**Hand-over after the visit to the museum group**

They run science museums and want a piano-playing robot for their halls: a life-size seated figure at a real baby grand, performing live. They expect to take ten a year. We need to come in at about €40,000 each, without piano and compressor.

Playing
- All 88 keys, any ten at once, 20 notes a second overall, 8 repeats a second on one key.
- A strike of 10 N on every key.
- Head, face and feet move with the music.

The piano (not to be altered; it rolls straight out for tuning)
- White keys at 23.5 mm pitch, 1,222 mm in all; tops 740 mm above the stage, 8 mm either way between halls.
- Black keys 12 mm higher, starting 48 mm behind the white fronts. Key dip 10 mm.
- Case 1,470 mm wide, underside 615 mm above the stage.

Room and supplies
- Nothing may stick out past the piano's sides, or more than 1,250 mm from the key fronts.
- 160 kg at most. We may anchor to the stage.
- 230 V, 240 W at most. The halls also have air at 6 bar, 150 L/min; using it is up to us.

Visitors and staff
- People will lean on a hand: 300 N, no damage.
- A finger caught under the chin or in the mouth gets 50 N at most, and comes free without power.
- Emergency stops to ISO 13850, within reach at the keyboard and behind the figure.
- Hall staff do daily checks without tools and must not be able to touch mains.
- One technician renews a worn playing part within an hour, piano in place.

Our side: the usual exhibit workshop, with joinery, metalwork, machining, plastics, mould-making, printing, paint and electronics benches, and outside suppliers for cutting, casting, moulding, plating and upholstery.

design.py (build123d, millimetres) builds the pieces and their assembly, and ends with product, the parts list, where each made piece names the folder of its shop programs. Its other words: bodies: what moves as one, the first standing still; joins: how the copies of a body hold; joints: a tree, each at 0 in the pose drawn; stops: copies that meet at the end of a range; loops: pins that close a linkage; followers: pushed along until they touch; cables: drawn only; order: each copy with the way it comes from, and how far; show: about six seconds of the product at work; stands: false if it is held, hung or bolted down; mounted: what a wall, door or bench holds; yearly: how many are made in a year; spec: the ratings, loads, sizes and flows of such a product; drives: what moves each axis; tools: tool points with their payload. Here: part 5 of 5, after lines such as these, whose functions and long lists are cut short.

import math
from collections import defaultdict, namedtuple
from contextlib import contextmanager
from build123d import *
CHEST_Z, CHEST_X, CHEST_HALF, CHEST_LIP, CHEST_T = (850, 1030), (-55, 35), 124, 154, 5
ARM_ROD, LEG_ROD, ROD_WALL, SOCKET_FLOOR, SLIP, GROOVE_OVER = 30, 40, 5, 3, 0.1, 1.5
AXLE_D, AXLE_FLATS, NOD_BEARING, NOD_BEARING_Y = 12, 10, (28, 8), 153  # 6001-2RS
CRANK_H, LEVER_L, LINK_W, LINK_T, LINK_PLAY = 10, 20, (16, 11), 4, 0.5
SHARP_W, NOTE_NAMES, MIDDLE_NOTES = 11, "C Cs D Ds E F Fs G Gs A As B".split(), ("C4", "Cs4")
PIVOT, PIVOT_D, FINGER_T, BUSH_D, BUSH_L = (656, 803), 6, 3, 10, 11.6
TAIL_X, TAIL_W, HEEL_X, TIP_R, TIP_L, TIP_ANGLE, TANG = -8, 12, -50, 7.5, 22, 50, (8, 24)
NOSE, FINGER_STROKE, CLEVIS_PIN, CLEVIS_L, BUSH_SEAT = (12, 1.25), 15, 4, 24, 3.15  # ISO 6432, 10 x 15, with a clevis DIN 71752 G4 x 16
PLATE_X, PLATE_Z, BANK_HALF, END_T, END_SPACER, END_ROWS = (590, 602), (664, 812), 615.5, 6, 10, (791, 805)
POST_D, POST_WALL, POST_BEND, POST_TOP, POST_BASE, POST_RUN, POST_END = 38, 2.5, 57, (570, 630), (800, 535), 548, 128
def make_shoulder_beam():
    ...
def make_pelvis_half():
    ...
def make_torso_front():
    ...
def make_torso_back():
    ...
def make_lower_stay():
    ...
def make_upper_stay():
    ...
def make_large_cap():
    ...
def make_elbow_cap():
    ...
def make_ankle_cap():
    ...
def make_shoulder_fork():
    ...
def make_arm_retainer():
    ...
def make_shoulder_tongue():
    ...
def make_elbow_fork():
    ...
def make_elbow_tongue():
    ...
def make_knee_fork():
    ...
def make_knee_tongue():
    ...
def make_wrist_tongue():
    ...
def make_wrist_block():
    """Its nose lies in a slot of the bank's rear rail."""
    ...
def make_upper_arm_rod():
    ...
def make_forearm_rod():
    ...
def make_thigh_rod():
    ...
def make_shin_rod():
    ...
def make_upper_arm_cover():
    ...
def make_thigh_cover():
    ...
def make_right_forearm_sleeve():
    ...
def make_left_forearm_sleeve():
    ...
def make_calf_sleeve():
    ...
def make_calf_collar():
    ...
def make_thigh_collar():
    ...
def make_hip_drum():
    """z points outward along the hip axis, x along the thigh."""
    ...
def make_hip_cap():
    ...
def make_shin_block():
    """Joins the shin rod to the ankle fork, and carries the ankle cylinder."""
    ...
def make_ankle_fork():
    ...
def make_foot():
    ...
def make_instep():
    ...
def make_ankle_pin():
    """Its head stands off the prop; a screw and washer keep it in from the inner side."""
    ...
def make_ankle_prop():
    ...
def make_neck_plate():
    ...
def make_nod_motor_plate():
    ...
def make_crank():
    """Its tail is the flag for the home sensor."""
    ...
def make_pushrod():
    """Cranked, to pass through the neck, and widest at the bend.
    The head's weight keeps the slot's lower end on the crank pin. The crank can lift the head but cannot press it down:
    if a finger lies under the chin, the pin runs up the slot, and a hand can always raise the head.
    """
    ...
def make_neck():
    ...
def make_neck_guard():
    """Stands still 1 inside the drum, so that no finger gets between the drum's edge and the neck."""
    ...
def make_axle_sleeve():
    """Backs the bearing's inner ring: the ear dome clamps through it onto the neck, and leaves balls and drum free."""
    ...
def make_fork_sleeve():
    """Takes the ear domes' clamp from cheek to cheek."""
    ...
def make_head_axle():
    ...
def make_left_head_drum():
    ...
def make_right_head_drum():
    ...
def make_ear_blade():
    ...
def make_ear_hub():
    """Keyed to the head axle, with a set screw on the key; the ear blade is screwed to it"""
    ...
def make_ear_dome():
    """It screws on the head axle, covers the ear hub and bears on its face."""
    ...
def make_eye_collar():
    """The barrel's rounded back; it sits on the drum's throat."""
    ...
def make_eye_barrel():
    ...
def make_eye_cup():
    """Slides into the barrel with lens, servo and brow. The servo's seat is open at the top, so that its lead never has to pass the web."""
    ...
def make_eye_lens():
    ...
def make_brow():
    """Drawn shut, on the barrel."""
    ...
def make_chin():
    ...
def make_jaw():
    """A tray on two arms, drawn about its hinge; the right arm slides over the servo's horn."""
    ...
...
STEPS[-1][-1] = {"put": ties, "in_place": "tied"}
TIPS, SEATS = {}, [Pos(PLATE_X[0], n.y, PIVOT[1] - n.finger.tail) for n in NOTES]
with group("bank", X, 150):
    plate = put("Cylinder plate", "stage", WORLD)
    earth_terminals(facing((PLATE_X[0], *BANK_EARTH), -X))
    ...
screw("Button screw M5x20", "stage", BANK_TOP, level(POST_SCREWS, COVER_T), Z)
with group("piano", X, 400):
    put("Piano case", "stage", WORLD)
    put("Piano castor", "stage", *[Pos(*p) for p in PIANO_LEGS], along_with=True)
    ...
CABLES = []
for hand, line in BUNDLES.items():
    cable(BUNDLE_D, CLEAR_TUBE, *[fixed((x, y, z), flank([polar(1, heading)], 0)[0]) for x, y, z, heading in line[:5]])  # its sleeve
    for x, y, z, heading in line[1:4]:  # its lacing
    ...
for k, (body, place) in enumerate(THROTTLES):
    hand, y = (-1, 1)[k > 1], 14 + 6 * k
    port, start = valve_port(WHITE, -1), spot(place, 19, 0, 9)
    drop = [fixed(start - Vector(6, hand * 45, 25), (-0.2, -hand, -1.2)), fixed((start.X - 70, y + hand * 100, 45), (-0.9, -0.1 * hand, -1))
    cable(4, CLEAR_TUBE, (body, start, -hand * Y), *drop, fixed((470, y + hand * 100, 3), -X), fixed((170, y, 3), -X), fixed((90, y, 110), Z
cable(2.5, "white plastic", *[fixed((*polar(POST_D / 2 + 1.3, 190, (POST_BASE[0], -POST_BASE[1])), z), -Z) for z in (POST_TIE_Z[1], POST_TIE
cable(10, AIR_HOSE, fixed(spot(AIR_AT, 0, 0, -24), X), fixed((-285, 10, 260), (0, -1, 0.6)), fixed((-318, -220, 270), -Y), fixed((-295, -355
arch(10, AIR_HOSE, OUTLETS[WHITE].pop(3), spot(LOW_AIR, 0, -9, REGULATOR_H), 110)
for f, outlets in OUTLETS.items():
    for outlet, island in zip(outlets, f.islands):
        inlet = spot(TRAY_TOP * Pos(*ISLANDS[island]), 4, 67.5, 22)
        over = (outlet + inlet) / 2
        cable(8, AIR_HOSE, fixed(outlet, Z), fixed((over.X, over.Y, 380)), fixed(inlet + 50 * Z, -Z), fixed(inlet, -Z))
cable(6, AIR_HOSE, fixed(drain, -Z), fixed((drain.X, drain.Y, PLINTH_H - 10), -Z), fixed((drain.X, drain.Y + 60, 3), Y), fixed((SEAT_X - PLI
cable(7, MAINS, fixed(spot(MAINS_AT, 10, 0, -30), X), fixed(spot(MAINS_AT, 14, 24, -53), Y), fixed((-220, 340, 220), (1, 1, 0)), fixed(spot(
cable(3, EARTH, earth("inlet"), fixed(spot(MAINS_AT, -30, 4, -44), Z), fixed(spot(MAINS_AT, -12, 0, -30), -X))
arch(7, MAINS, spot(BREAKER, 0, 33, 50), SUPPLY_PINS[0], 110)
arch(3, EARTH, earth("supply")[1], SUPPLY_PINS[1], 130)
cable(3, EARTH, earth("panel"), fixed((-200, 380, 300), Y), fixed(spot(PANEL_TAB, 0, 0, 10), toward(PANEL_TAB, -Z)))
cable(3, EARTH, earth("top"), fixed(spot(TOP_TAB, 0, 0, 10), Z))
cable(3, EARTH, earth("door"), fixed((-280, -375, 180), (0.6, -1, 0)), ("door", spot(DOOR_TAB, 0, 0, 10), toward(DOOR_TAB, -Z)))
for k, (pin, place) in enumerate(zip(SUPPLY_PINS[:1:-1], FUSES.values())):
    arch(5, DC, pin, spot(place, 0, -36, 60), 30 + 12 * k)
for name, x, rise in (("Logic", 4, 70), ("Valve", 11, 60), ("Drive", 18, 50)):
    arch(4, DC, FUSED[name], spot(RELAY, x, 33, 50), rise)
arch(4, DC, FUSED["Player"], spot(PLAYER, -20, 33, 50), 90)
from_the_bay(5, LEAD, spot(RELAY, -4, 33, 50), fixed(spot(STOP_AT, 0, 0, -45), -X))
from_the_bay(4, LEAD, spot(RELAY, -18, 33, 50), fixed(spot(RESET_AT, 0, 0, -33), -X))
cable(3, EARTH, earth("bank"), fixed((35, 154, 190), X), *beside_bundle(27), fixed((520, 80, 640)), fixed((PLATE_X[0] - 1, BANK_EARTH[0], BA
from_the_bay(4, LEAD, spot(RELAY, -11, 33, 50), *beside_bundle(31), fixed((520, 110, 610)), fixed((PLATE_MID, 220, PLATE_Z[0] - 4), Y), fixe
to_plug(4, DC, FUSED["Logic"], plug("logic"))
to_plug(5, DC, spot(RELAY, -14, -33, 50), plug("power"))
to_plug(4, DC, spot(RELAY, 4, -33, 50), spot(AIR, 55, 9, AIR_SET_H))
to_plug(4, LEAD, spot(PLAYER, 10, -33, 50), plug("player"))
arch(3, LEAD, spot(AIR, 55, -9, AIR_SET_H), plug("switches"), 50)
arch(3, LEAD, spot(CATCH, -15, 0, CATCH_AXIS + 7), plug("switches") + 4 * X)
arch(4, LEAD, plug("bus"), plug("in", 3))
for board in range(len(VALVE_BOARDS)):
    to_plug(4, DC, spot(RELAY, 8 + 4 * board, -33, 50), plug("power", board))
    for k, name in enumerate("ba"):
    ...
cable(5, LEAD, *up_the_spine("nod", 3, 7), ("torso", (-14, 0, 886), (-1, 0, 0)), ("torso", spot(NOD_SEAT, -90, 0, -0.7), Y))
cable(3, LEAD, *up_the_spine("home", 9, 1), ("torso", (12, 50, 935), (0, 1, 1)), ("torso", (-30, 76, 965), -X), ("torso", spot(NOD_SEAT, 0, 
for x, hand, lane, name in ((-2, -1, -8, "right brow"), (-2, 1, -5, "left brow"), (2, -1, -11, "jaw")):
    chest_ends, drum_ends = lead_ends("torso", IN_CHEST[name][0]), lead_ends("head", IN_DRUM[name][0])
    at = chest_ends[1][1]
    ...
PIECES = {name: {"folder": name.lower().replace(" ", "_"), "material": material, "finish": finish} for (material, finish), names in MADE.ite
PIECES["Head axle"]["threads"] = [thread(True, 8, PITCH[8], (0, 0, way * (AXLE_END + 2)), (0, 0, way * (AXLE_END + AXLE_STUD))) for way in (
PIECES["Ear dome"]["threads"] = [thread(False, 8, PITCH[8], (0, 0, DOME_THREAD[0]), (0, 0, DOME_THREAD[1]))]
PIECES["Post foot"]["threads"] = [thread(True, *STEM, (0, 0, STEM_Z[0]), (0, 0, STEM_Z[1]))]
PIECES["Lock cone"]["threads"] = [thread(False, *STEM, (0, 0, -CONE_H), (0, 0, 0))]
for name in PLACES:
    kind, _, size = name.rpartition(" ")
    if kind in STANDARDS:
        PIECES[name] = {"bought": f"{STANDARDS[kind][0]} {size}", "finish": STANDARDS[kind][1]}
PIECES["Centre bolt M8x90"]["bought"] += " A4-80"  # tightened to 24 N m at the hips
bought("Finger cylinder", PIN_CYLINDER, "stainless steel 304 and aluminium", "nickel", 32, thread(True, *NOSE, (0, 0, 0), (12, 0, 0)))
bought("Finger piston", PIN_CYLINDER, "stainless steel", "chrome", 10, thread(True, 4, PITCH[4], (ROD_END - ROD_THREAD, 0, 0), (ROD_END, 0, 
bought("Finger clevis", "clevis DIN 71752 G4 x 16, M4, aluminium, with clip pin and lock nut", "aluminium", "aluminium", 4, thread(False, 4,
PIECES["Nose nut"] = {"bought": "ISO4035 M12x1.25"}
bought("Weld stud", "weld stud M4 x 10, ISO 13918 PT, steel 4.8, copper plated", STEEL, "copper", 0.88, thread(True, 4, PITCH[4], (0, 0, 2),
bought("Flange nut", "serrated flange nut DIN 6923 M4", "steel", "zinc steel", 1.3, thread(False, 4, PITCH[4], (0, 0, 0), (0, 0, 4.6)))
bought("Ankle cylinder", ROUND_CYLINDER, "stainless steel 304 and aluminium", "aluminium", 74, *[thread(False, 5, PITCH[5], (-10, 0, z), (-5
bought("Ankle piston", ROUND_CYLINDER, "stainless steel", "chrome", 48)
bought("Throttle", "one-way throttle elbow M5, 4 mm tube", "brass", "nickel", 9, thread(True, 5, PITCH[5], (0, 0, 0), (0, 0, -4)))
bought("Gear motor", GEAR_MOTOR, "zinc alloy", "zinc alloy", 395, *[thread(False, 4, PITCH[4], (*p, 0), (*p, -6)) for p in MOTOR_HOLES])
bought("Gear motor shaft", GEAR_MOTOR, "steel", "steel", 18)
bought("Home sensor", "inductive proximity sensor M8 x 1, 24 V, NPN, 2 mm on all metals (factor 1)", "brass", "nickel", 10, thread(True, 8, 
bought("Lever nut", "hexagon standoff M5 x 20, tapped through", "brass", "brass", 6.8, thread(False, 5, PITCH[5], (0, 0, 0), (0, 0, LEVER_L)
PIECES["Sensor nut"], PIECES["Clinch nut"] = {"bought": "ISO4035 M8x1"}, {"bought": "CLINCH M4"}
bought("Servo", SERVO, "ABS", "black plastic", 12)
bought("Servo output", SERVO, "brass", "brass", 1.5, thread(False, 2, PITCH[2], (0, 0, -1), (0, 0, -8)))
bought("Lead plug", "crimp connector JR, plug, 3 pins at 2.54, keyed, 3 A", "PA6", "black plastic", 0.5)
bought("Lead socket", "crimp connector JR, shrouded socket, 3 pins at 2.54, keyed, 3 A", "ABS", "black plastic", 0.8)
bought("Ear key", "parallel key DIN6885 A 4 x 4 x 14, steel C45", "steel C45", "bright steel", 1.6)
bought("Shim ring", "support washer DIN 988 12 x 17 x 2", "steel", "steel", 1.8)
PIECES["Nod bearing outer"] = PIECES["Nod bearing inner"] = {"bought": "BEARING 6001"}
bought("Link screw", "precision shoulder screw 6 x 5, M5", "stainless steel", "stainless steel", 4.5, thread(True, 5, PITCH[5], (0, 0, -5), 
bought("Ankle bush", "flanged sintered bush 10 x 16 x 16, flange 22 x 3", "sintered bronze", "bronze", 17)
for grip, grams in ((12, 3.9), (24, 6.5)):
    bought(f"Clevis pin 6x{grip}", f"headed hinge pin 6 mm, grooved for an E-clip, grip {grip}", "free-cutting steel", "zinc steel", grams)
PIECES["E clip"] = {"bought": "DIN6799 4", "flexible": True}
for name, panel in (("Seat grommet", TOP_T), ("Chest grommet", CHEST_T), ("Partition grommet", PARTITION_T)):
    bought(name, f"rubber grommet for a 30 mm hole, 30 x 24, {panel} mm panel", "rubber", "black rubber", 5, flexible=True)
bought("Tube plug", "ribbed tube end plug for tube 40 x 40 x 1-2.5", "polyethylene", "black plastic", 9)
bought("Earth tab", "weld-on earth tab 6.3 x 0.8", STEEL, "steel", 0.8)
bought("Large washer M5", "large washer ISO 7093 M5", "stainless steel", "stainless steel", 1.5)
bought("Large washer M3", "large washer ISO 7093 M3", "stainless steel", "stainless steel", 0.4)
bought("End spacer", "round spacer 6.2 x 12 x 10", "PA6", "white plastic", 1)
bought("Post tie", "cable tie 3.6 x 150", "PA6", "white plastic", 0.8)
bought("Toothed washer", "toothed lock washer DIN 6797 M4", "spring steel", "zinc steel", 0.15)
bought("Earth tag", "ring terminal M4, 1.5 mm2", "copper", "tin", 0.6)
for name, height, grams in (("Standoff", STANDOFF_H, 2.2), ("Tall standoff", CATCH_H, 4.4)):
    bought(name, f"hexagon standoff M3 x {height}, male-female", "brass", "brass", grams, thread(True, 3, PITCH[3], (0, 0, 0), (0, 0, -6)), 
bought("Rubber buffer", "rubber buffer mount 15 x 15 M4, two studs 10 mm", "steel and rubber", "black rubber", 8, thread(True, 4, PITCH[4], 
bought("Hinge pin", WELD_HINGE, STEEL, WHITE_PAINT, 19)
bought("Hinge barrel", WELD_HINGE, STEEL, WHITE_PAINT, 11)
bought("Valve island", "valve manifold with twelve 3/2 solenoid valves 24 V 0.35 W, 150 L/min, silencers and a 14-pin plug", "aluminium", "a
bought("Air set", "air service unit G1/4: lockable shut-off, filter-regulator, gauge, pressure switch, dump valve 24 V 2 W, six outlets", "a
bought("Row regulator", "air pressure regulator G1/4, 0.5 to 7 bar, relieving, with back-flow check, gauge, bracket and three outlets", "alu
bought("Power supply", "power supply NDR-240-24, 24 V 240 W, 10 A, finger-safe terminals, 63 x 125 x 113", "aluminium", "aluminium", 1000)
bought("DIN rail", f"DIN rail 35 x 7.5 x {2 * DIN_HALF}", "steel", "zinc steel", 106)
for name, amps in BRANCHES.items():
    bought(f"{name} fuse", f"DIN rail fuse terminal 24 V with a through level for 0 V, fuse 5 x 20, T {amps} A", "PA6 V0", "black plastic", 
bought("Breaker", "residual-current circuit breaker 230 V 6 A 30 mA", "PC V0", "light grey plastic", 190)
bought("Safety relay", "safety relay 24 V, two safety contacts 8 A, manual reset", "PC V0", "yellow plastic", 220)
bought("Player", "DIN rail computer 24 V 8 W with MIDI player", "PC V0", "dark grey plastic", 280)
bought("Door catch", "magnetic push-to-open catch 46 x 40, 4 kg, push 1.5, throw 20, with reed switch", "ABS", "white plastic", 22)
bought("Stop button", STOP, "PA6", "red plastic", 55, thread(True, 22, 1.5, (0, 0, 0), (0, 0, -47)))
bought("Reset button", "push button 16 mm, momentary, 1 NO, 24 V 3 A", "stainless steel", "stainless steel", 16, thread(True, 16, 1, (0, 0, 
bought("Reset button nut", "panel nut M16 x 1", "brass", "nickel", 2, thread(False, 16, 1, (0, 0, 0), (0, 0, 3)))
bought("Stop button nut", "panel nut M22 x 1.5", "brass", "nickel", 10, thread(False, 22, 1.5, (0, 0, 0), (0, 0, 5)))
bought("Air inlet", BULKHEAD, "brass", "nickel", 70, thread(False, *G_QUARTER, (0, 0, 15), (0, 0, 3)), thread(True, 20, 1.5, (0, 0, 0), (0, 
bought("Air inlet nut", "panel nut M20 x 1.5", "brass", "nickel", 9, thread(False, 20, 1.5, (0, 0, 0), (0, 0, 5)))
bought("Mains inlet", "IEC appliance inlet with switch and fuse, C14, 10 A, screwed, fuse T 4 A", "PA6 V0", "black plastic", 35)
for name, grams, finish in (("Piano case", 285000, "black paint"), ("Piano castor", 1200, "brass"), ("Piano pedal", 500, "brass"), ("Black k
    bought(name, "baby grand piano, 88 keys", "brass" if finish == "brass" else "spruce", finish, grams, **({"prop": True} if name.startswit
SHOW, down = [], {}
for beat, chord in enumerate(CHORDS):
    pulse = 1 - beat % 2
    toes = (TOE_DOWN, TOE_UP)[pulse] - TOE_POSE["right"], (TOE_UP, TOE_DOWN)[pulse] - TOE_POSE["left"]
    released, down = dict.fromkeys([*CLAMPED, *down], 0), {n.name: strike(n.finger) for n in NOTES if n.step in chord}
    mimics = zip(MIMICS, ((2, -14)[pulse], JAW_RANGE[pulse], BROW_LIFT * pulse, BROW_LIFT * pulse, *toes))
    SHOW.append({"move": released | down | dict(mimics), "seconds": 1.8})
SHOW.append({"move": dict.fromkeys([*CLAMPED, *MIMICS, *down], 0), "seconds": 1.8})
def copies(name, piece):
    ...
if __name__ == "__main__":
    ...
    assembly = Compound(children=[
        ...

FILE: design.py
        *copies("Lead socket", make_lead_socket()),  # Lead socket
        *copies("Lead plug", make_lead_plug()),  # Lead plug
        *copies("Lower stay", make_lower_stay()),  # Lower stay
        *copies("Upper stay", make_upper_stay()),  # Upper stay
        *copies("Shoulder beam", make_shoulder_beam()),  # Shoulder beam
        *copies("Chest grommet", make_grommet(CHEST_T)),  # Chest grommet
        *copies("Washer M6", make_ring(6.4, 12, 1.6)),  # Washer M6
        *copies("Cap screw M6x40", make_cap_screw(6, 40)),  # Cap screw M6x40
        *copies("Pelvis half", make_pelvis_half()),  # Pelvis half
        *copies("Sunk screw M4x10", make_sunk_screw(4, 10)),  # Sunk screw M4x10
        *copies("Neck plate", make_neck_plate()),  # Neck plate
        *copies("Nod motor plate", make_nod_motor_plate()),  # Nod motor plate
        *copies("Neck", make_neck()),  # Neck
        *copies("Neck guard", make_neck_guard()),  # Neck guard
        *copies("Fork sleeve", make_fork_sleeve()),  # Fork sleeve
        *copies("Axle sleeve", make_axle_sleeve()),  # Axle sleeve
        *copies("Cap screw M4x12", make_cap_screw(4, 12)),  # Cap screw M4x12
        *copies("Gear motor", make_gear_motor()),  # Gear motor
        *copies("Gear motor shaft", make_gear_motor_shaft()),  # Gear motor shaft
        *copies("Home sensor", make_home_sensor()),  # Home sensor
        *copies("Sensor nut", make_hexagon_nut(13, 8, 4)),  # Sensor nut
        *copies("Crank", make_crank()),  # Crank
        *copies("Set screw M4x8", make_set_screw(4, 8)),  # Set screw M4x8
        *copies("Pushrod", make_pushrod()),  # Pushrod
        *copies("Link screw", make_link_screw()),  # Link screw
        *copies("Head axle", make_head_axle()),  # Head axle
        *copies("Set screw M5x10", make_set_screw(5, 10)),  # Set screw M5x10
        *copies("Cap screw M5x10", make_cap_screw(5, 10)),  # Cap screw M5x10
        *copies("Torso back", make_torso_back()),  # Torso back
        *copies("Button screw M5x12", make_button_screw(5, 12)),  # Button screw M5x12
        *copies("Torso front", make_torso_front()),  # Torso front
        *copies("Left head drum", make_left_head_drum()),  # Left head drum
        *copies("Lever nut", make_hexagon_nut(8, 5, LEVER_L)),  # Lever nut
        *copies("Nod bearing outer", make_ring(17.2, 28, 8)),  # Nod bearing outer
        *copies("Nod bearing inner", make_ring(12, 17.1, 8)),  # Nod bearing inner
        *copies("Shim ring", make_ring(AXLE_D + SLIP, 17, 2)),  # Shim ring
        *copies("Ear blade", make_ear_blade()),  # Ear blade
        *copies("Ear hub", make_ear_hub()),  # Ear hub
        *copies("Ear key", make_ear_key()),  # Ear key
        *copies("Set screw M4x12", make_set_screw(4, 12)),  # Set screw M4x12
        *copies("Ear dome", make_ear_dome()),  # Ear dome
        *copies("Eye collar", make_eye_collar()),  # Eye collar
        *copies("Eye barrel", make_eye_barrel()),  # Eye barrel
        *copies("Eye cup", make_eye_cup()),  # Eye cup
        *copies("Eye lens", make_eye_lens()),  # Eye lens
        *copies("Servo", make_servo()),  # Servo
        *copies("Servo output", make_servo_output()),  # Servo output
        *copies("Tapping screw 2x8", make_tapping_screw(2, 8)),  # Tapping screw 2x8
        *copies("Brow", make_brow()),  # Brow
        *copies("Cap screw M2x8", make_cap_screw(2, 8)),  # Cap screw M2x8
        *copies("Tapping screw 2.9x9.5", make_tapping_screw(2.9, 9.5)),  # Tapping screw 2.9x9.5
        *copies("Right head drum", make_right_head_drum()),  # Right head drum
        *copies("Tapping screw 2.9x16", make_tapping_screw(2.9, 16)),  # Tapping screw 2.9x16
        *copies("Chin", make_chin()),  # Chin
        *copies("Jaw", make_jaw()),  # Jaw
        *copies("Jaw hub", make_jaw_hub()),  # Jaw hub
        *copies("Jaw pivot", make_jaw_pivot()),  # Jaw pivot
        *copies("Cap screw M2x16", make_cap_screw(2, 16)),  # Cap screw M2x16
        *copies("Hip drum", make_hip_drum()),  # Hip drum
        *copies("Thigh rod", make_thigh_rod()),  # Thigh rod
        *copies("Thigh collar", make_thigh_collar()),  # Thigh collar
        *copies("Sunk screw M4x40", make_sunk_screw(4, 40)),  # Sunk screw M4x40
        *copies("Knee fork", make_knee_fork()),  # Knee fork
        *copies("Sunk screw M4x30", make_sunk_screw(4, 30)),  # Sunk screw M4x30
        *copies("Thigh cover", make_thigh_cover()),  # Thigh cover
        *copies("Shin rod", make_shin_rod()),  # Shin rod
        *copies("Calf collar", make_calf_collar()),  # Calf collar
        *copies("Sunk screw M4x16", make_sunk_screw(4, 16)),  # Sunk screw M4x16
        *copies("Calf sleeve", make_calf_sleeve()),  # Calf sleeve
        *copies("Knee tongue", make_knee_tongue()),  # Knee tongue
        *copies("Shin block", make_shin_block()),  # Shin block
        *copies("Ankle fork", make_ankle_fork()),  # Ankle fork
        *copies("Ankle cap", make_ankle_cap()),  # Ankle cap
        *copies("Cap screw M6x12", make_cap_screw(6, 12)),  # Cap screw M6x12
        *copies("Instep", make_instep()),  # Instep
        *copies("Ankle bush", make_ankle_bush()),  # Ankle bush
        *copies("Foot", make_foot()),  # Foot
        *copies("Cap screw M6x16", make_cap_screw(6, 16)),  # Cap screw M6x16
        *copies("Ankle pin", make_ankle_pin()),  # Ankle pin
        *copies("Large washer M5", make_ring(5.3, 15, 1.2)),  # Large washer M5
        *copies("Ankle prop", make_ankle_prop()),  # Ankle prop
        *copies("Ankle cylinder", make_ankle_cylinder()),  # Ankle cylinder
        *copies("Ankle piston", make_ankle_piston()),  # Ankle piston
        *copies("Clevis pin 6x24", make_clevis_pin(24)),  # Clevis pin 6x24
        *copies("E clip", make_e_clip()),  # E clip
        *copies("Clevis pin 6x12", make_clevis_pin(12)),  # Clevis pin 6x12
        *copies("Throttle", make_throttle()),  # Throttle
        *copies("Dowel 4x20", make_dowel(4, 20)),  # Dowel 4x20
        *copies("Large cap", make_large_cap()),  # Large cap
        *copies("Centre bolt M8x90", make_cap_screw(8, 90)),  # Centre bolt M8x90
        *copies("Nut M8", make_nut(8)),  # Nut M8
        *copies("Hip cap", make_hip_cap()),  # Hip cap
        *copies("Cap screw M8x16", make_cap_screw(8, 16)),  # Cap screw M8x16
        *copies("Cap screw M8x70", make_cap_screw(8, 70)),  # Cap screw M8x70
        *copies("Shoulder fork", make_shoulder_fork()),  # Shoulder fork
        *copies("Arm retainer", make_arm_retainer()),  # Arm retainer
        *copies("Set screw M8x20", make_set_screw(8, 20)),  # Set screw M8x20
        *copies("Upper arm rod", make_upper_arm_rod()),  # Upper arm rod
        *copies("Shoulder tongue", make_shoulder_tongue()),  # Shoulder tongue
        *copies("Elbow fork", make_elbow_fork()),  # Elbow fork
        *copies("Sunk screw M4x25", make_sunk_screw(4, 25)),  # Sunk screw M4x25
        *copies("Upper arm cover", make_upper_arm_cover()),  # Upper arm cover
        *copies("Forearm rod", make_forearm_rod()),  # Forearm rod
        *copies("Elbow tongue", make_elbow_tongue()),  # Elbow tongue
        *copies("Right forearm sleeve", make_right_forearm_sleeve()),  # Right forearm sleeve
        *copies("Wrist tongue", make_wrist_tongue()),  # Wrist tongue
        *copies("Wrist block", make_wrist_block()),  # Wrist block
        *copies("Dowel 3x12", make_dowel(3, 12)),  # Dowel 3x12
        *copies("Centre bolt M6x30", make_cap_screw(6, 30)),  # Centre bolt M6x30
        *copies("Nut M6", make_nut(6)),  # Nut M6
        *copies("Dowel 6x18", make_dowel(6, 18)),  # Dowel 6x18
        *copies("Elbow cap", make_elbow_cap()),  # Elbow cap
        *copies("Centre bolt M6x70", make_cap_screw(6, 70)),  # Centre bolt M6x70
        *copies("Left forearm sleeve", make_left_forearm_sleeve()),  # Left forearm sleeve
        *copies("Post foot", make_post_foot()),  # Post foot
        *copies("Flange cap", make_flange_cap()),  # Flange cap
        *copies("Lock cone", make_lock_cone()),  # Lock cone
        *copies("Post", make_post()),  # Post
        *copies("Post plug", make_post_plug()),  # Post plug
        *copies("Post ferrule", make_post_ferrule()),  # Post ferrule
        *copies("Set screw M8x8", make_set_screw(8, 8)),  # Set screw M8x8
        *copies("Post tie", make_ring(POST_D, POST_D + 3, 4)),  # Post tie
        *copies("Cylinder plate", make_cylinder_plate()),  # Cylinder plate
        *copies("Dowel 4x16", make_dowel(4, 16)),  # Dowel 4x16
        *copies("Bank rib", make_bank_rib()),  # Bank rib
        *copies("Sunk screw M6x25", make_sunk_screw(6, 25)),  # Sunk screw M6x25
        *copies("Stop ledge", make_stop_ledge()),  # Stop ledge
        *copies("Cap screw M4x20", make_cap_screw(4, 20)),  # Cap screw M4x20
        *copies("Stop felt", make_stop_felt()),  # Stop felt
        *copies("Shaft hanger", make_shaft_hanger()),  # Shaft hanger
        *copies("Sunk screw M4x20", make_sunk_screw(4, 20)),  # Sunk screw M4x20
        *copies("Shaft keeper", make_shaft_keeper()),  # Shaft keeper
        *copies("Sunk screw M3x10", make_sunk_screw(3, 10)),  # Sunk screw M3x10
        *copies("Finger cylinder", make_finger_cylinder()),  # Finger cylinder
        *copies("Finger piston", make_finger_piston()),  # Finger piston
        *copies("Nose nut", make_hexagon_nut(18, NOSE[0], 6)),  # Nose nut
        *copies("Finger clevis", make_finger_clevis()),  # Finger clevis
        *copies("White finger", make_white_finger()),  # White finger
        *copies("Finger tip", make_finger_tip()),  # Finger tip
        *copies("Finger bush", make_finger_bush()),  # Finger bush
        *copies("C sharp bush", make_c_sharp_bush()),  # C sharp bush
        *copies("F sharp bush", make_f_sharp_bush()),  # F sharp bush
        *copies("Black finger", make_black_finger()),  # Black finger
        *copies("Pivot shaft", make_pivot_shaft()),  # Pivot shaft
        *copies("End shaft", make_end_shaft()),  # End shaft
        *copies("End spacer", make_ring(6.2, 12, END_SPACER)),  # End spacer
        *copies("End plate", make_end_plate()),  # End plate
        *copies("Button screw M4x12", make_button_screw(4, 12)),  # Button screw M4x12
        *copies("Large washer M3", make_ring(3.2, 9, 0.8)),  # Large washer M3
        *copies("Bank cover", make_bank_cover()),  # Bank cover
        *copies("Wrist rail", make_wrist_rail()),  # Wrist rail
        *copies("Wrist rest", make_wrist_rest()),  # Wrist rest
        *copies("Sunk screw M6x20", make_sunk_screw(6, 20)),  # Sunk screw M6x20
        *copies("Button screw M5x20", make_button_screw(5, 20)),  # Button screw M5x20
        *copies("Stop bracket", make_stop_bracket()),  # Stop bracket
        *copies("Piano case", make_piano_case()),  # Piano case
        *copies("Piano castor", make_piano_castor()),  # Piano castor
        *copies("Piano pedal", make_piano_pedal()),  # Piano pedal
        *copies("Black key", make_black_key()),  # Black key
        *copies("Bottom key", white_key("A0")),  # Bottom key
        *copies("C key", white_key("C4")),  # C key
        *copies("D key", white_key("D4")),  # D key
        *copies("E key", white_key("E4")),  # E key
        *copies("F key", white_key("F4")),  # F key
        *copies("G key", white_key("G4")),  # G key
        *copies("A key", white_key("A4")),  # A key
        *copies("B key", white_key("B4")),  # B key
        *copies("Top key", white_key("C8")),  # Top key
    ])

product = {
    "name": "Piano-playing exhibit robot",
    "yearly": 10,

    "pieces": PIECES,
    "bodies": BODIES,
    "joins": JOINS,
    "joints": JOINTS,
    "stops": STOPS,
    "loops": LOOPS,
    "followers": FOLLOWERS,
    "drives": DRIVES,
    "tools": [{"on": TIPS[n.name], "at": (PIVOT[0] + n.finger.tip[0], n.y, PIVOT[1] + n.finger.tip[1] - TIP_R), "payload_kg": 1} for n in NOTES if n.name in MIDDLE_NOTES],  # a strike of 10 N, the same for all 88
    # 230 V 1.2 A, in the mains bay only: fused inlet, residual-current breaker, power supply. Inlet, supply, top, panel, door and bank each have an earth screw of their own on the floor plate.
    # 24 V 10 A: the supply feeds four fuse terminals beside it and nothing else, by 1.5 mm2; the leads behind them are 0.5 mm2 or more. Its limit of 10.5 A is over three times the largest fuse.
    # 24 V, standing: player fuse T 1 A to the player (0.35 A); logic fuse T 1 A to the safety relay with its stop and reset loops (0.1 A) and the control board's logic plug (0.1 A).
    # 24 V, switched by the safety relay (8 A a contact), which either stop button drops and the reset button pulls in:
    #   valve fuse T 2 A, first contact, four valve boards (0.35 A each) and dump valve (0.1 A); drive fuse T 3.15 A, second contact, motor bridge (limited to 1.1 A) and servo converter (0.6 A).
    # 5 V, standing: controller and encoder. The valve bus carries the standing 24 V to the shift registers' regulators, so they wake with the controller and stay up through a stop.
    # The controller reads the switched rail. At power-up and after a stop it loads zeros before it enables the registers, and waits for a new start from the player.
    # 5 V 3 A, from the switched rail: three servos (0.8 A each at stall), each behind a resettable fuse.
    # Nod motor with its encoder: plug "nod", six cores. Home sensor: plug "home". Servos: plugs "right brow", "left brow" and "jaw", each by way of a socket in the chest and one in the head's drum.
    # On the control board only the three servos share a kind of plug, with one pin-out: "logic" has two ways, "switches" four, "home" five, "nod" six, the bus seven; "power" is of a larger series, "player" of a smaller.
    # Pressure switch and door switch: plug "switches". Player: plug "player". Each manifold: a 14-core lead from a valve board.
    # Air at 0.48 MPa: inlet, service unit, five manifolds, 52 white finger and four ankle tubes; four spare ports are plugged. A note takes 0.11 L.
    # Air at 0.37 MPa: row regulator behind the dump valve, three manifolds, 36 black finger tubes.
    "cables": CABLES,  # sleeves, lacings and air tubes stand here too
    "order": STEPS[0],
    "show": SHOW,
    "stands": False,
    "mounted": ["Post foot-1", "Post foot-2", "Plinth-1", "Plinth-2"],  # four M8 anchors in each post foot, and four through the floor plate and its sleeves
    "spec": {"grams": 125000, "volts": 230, "watts": 240},
}
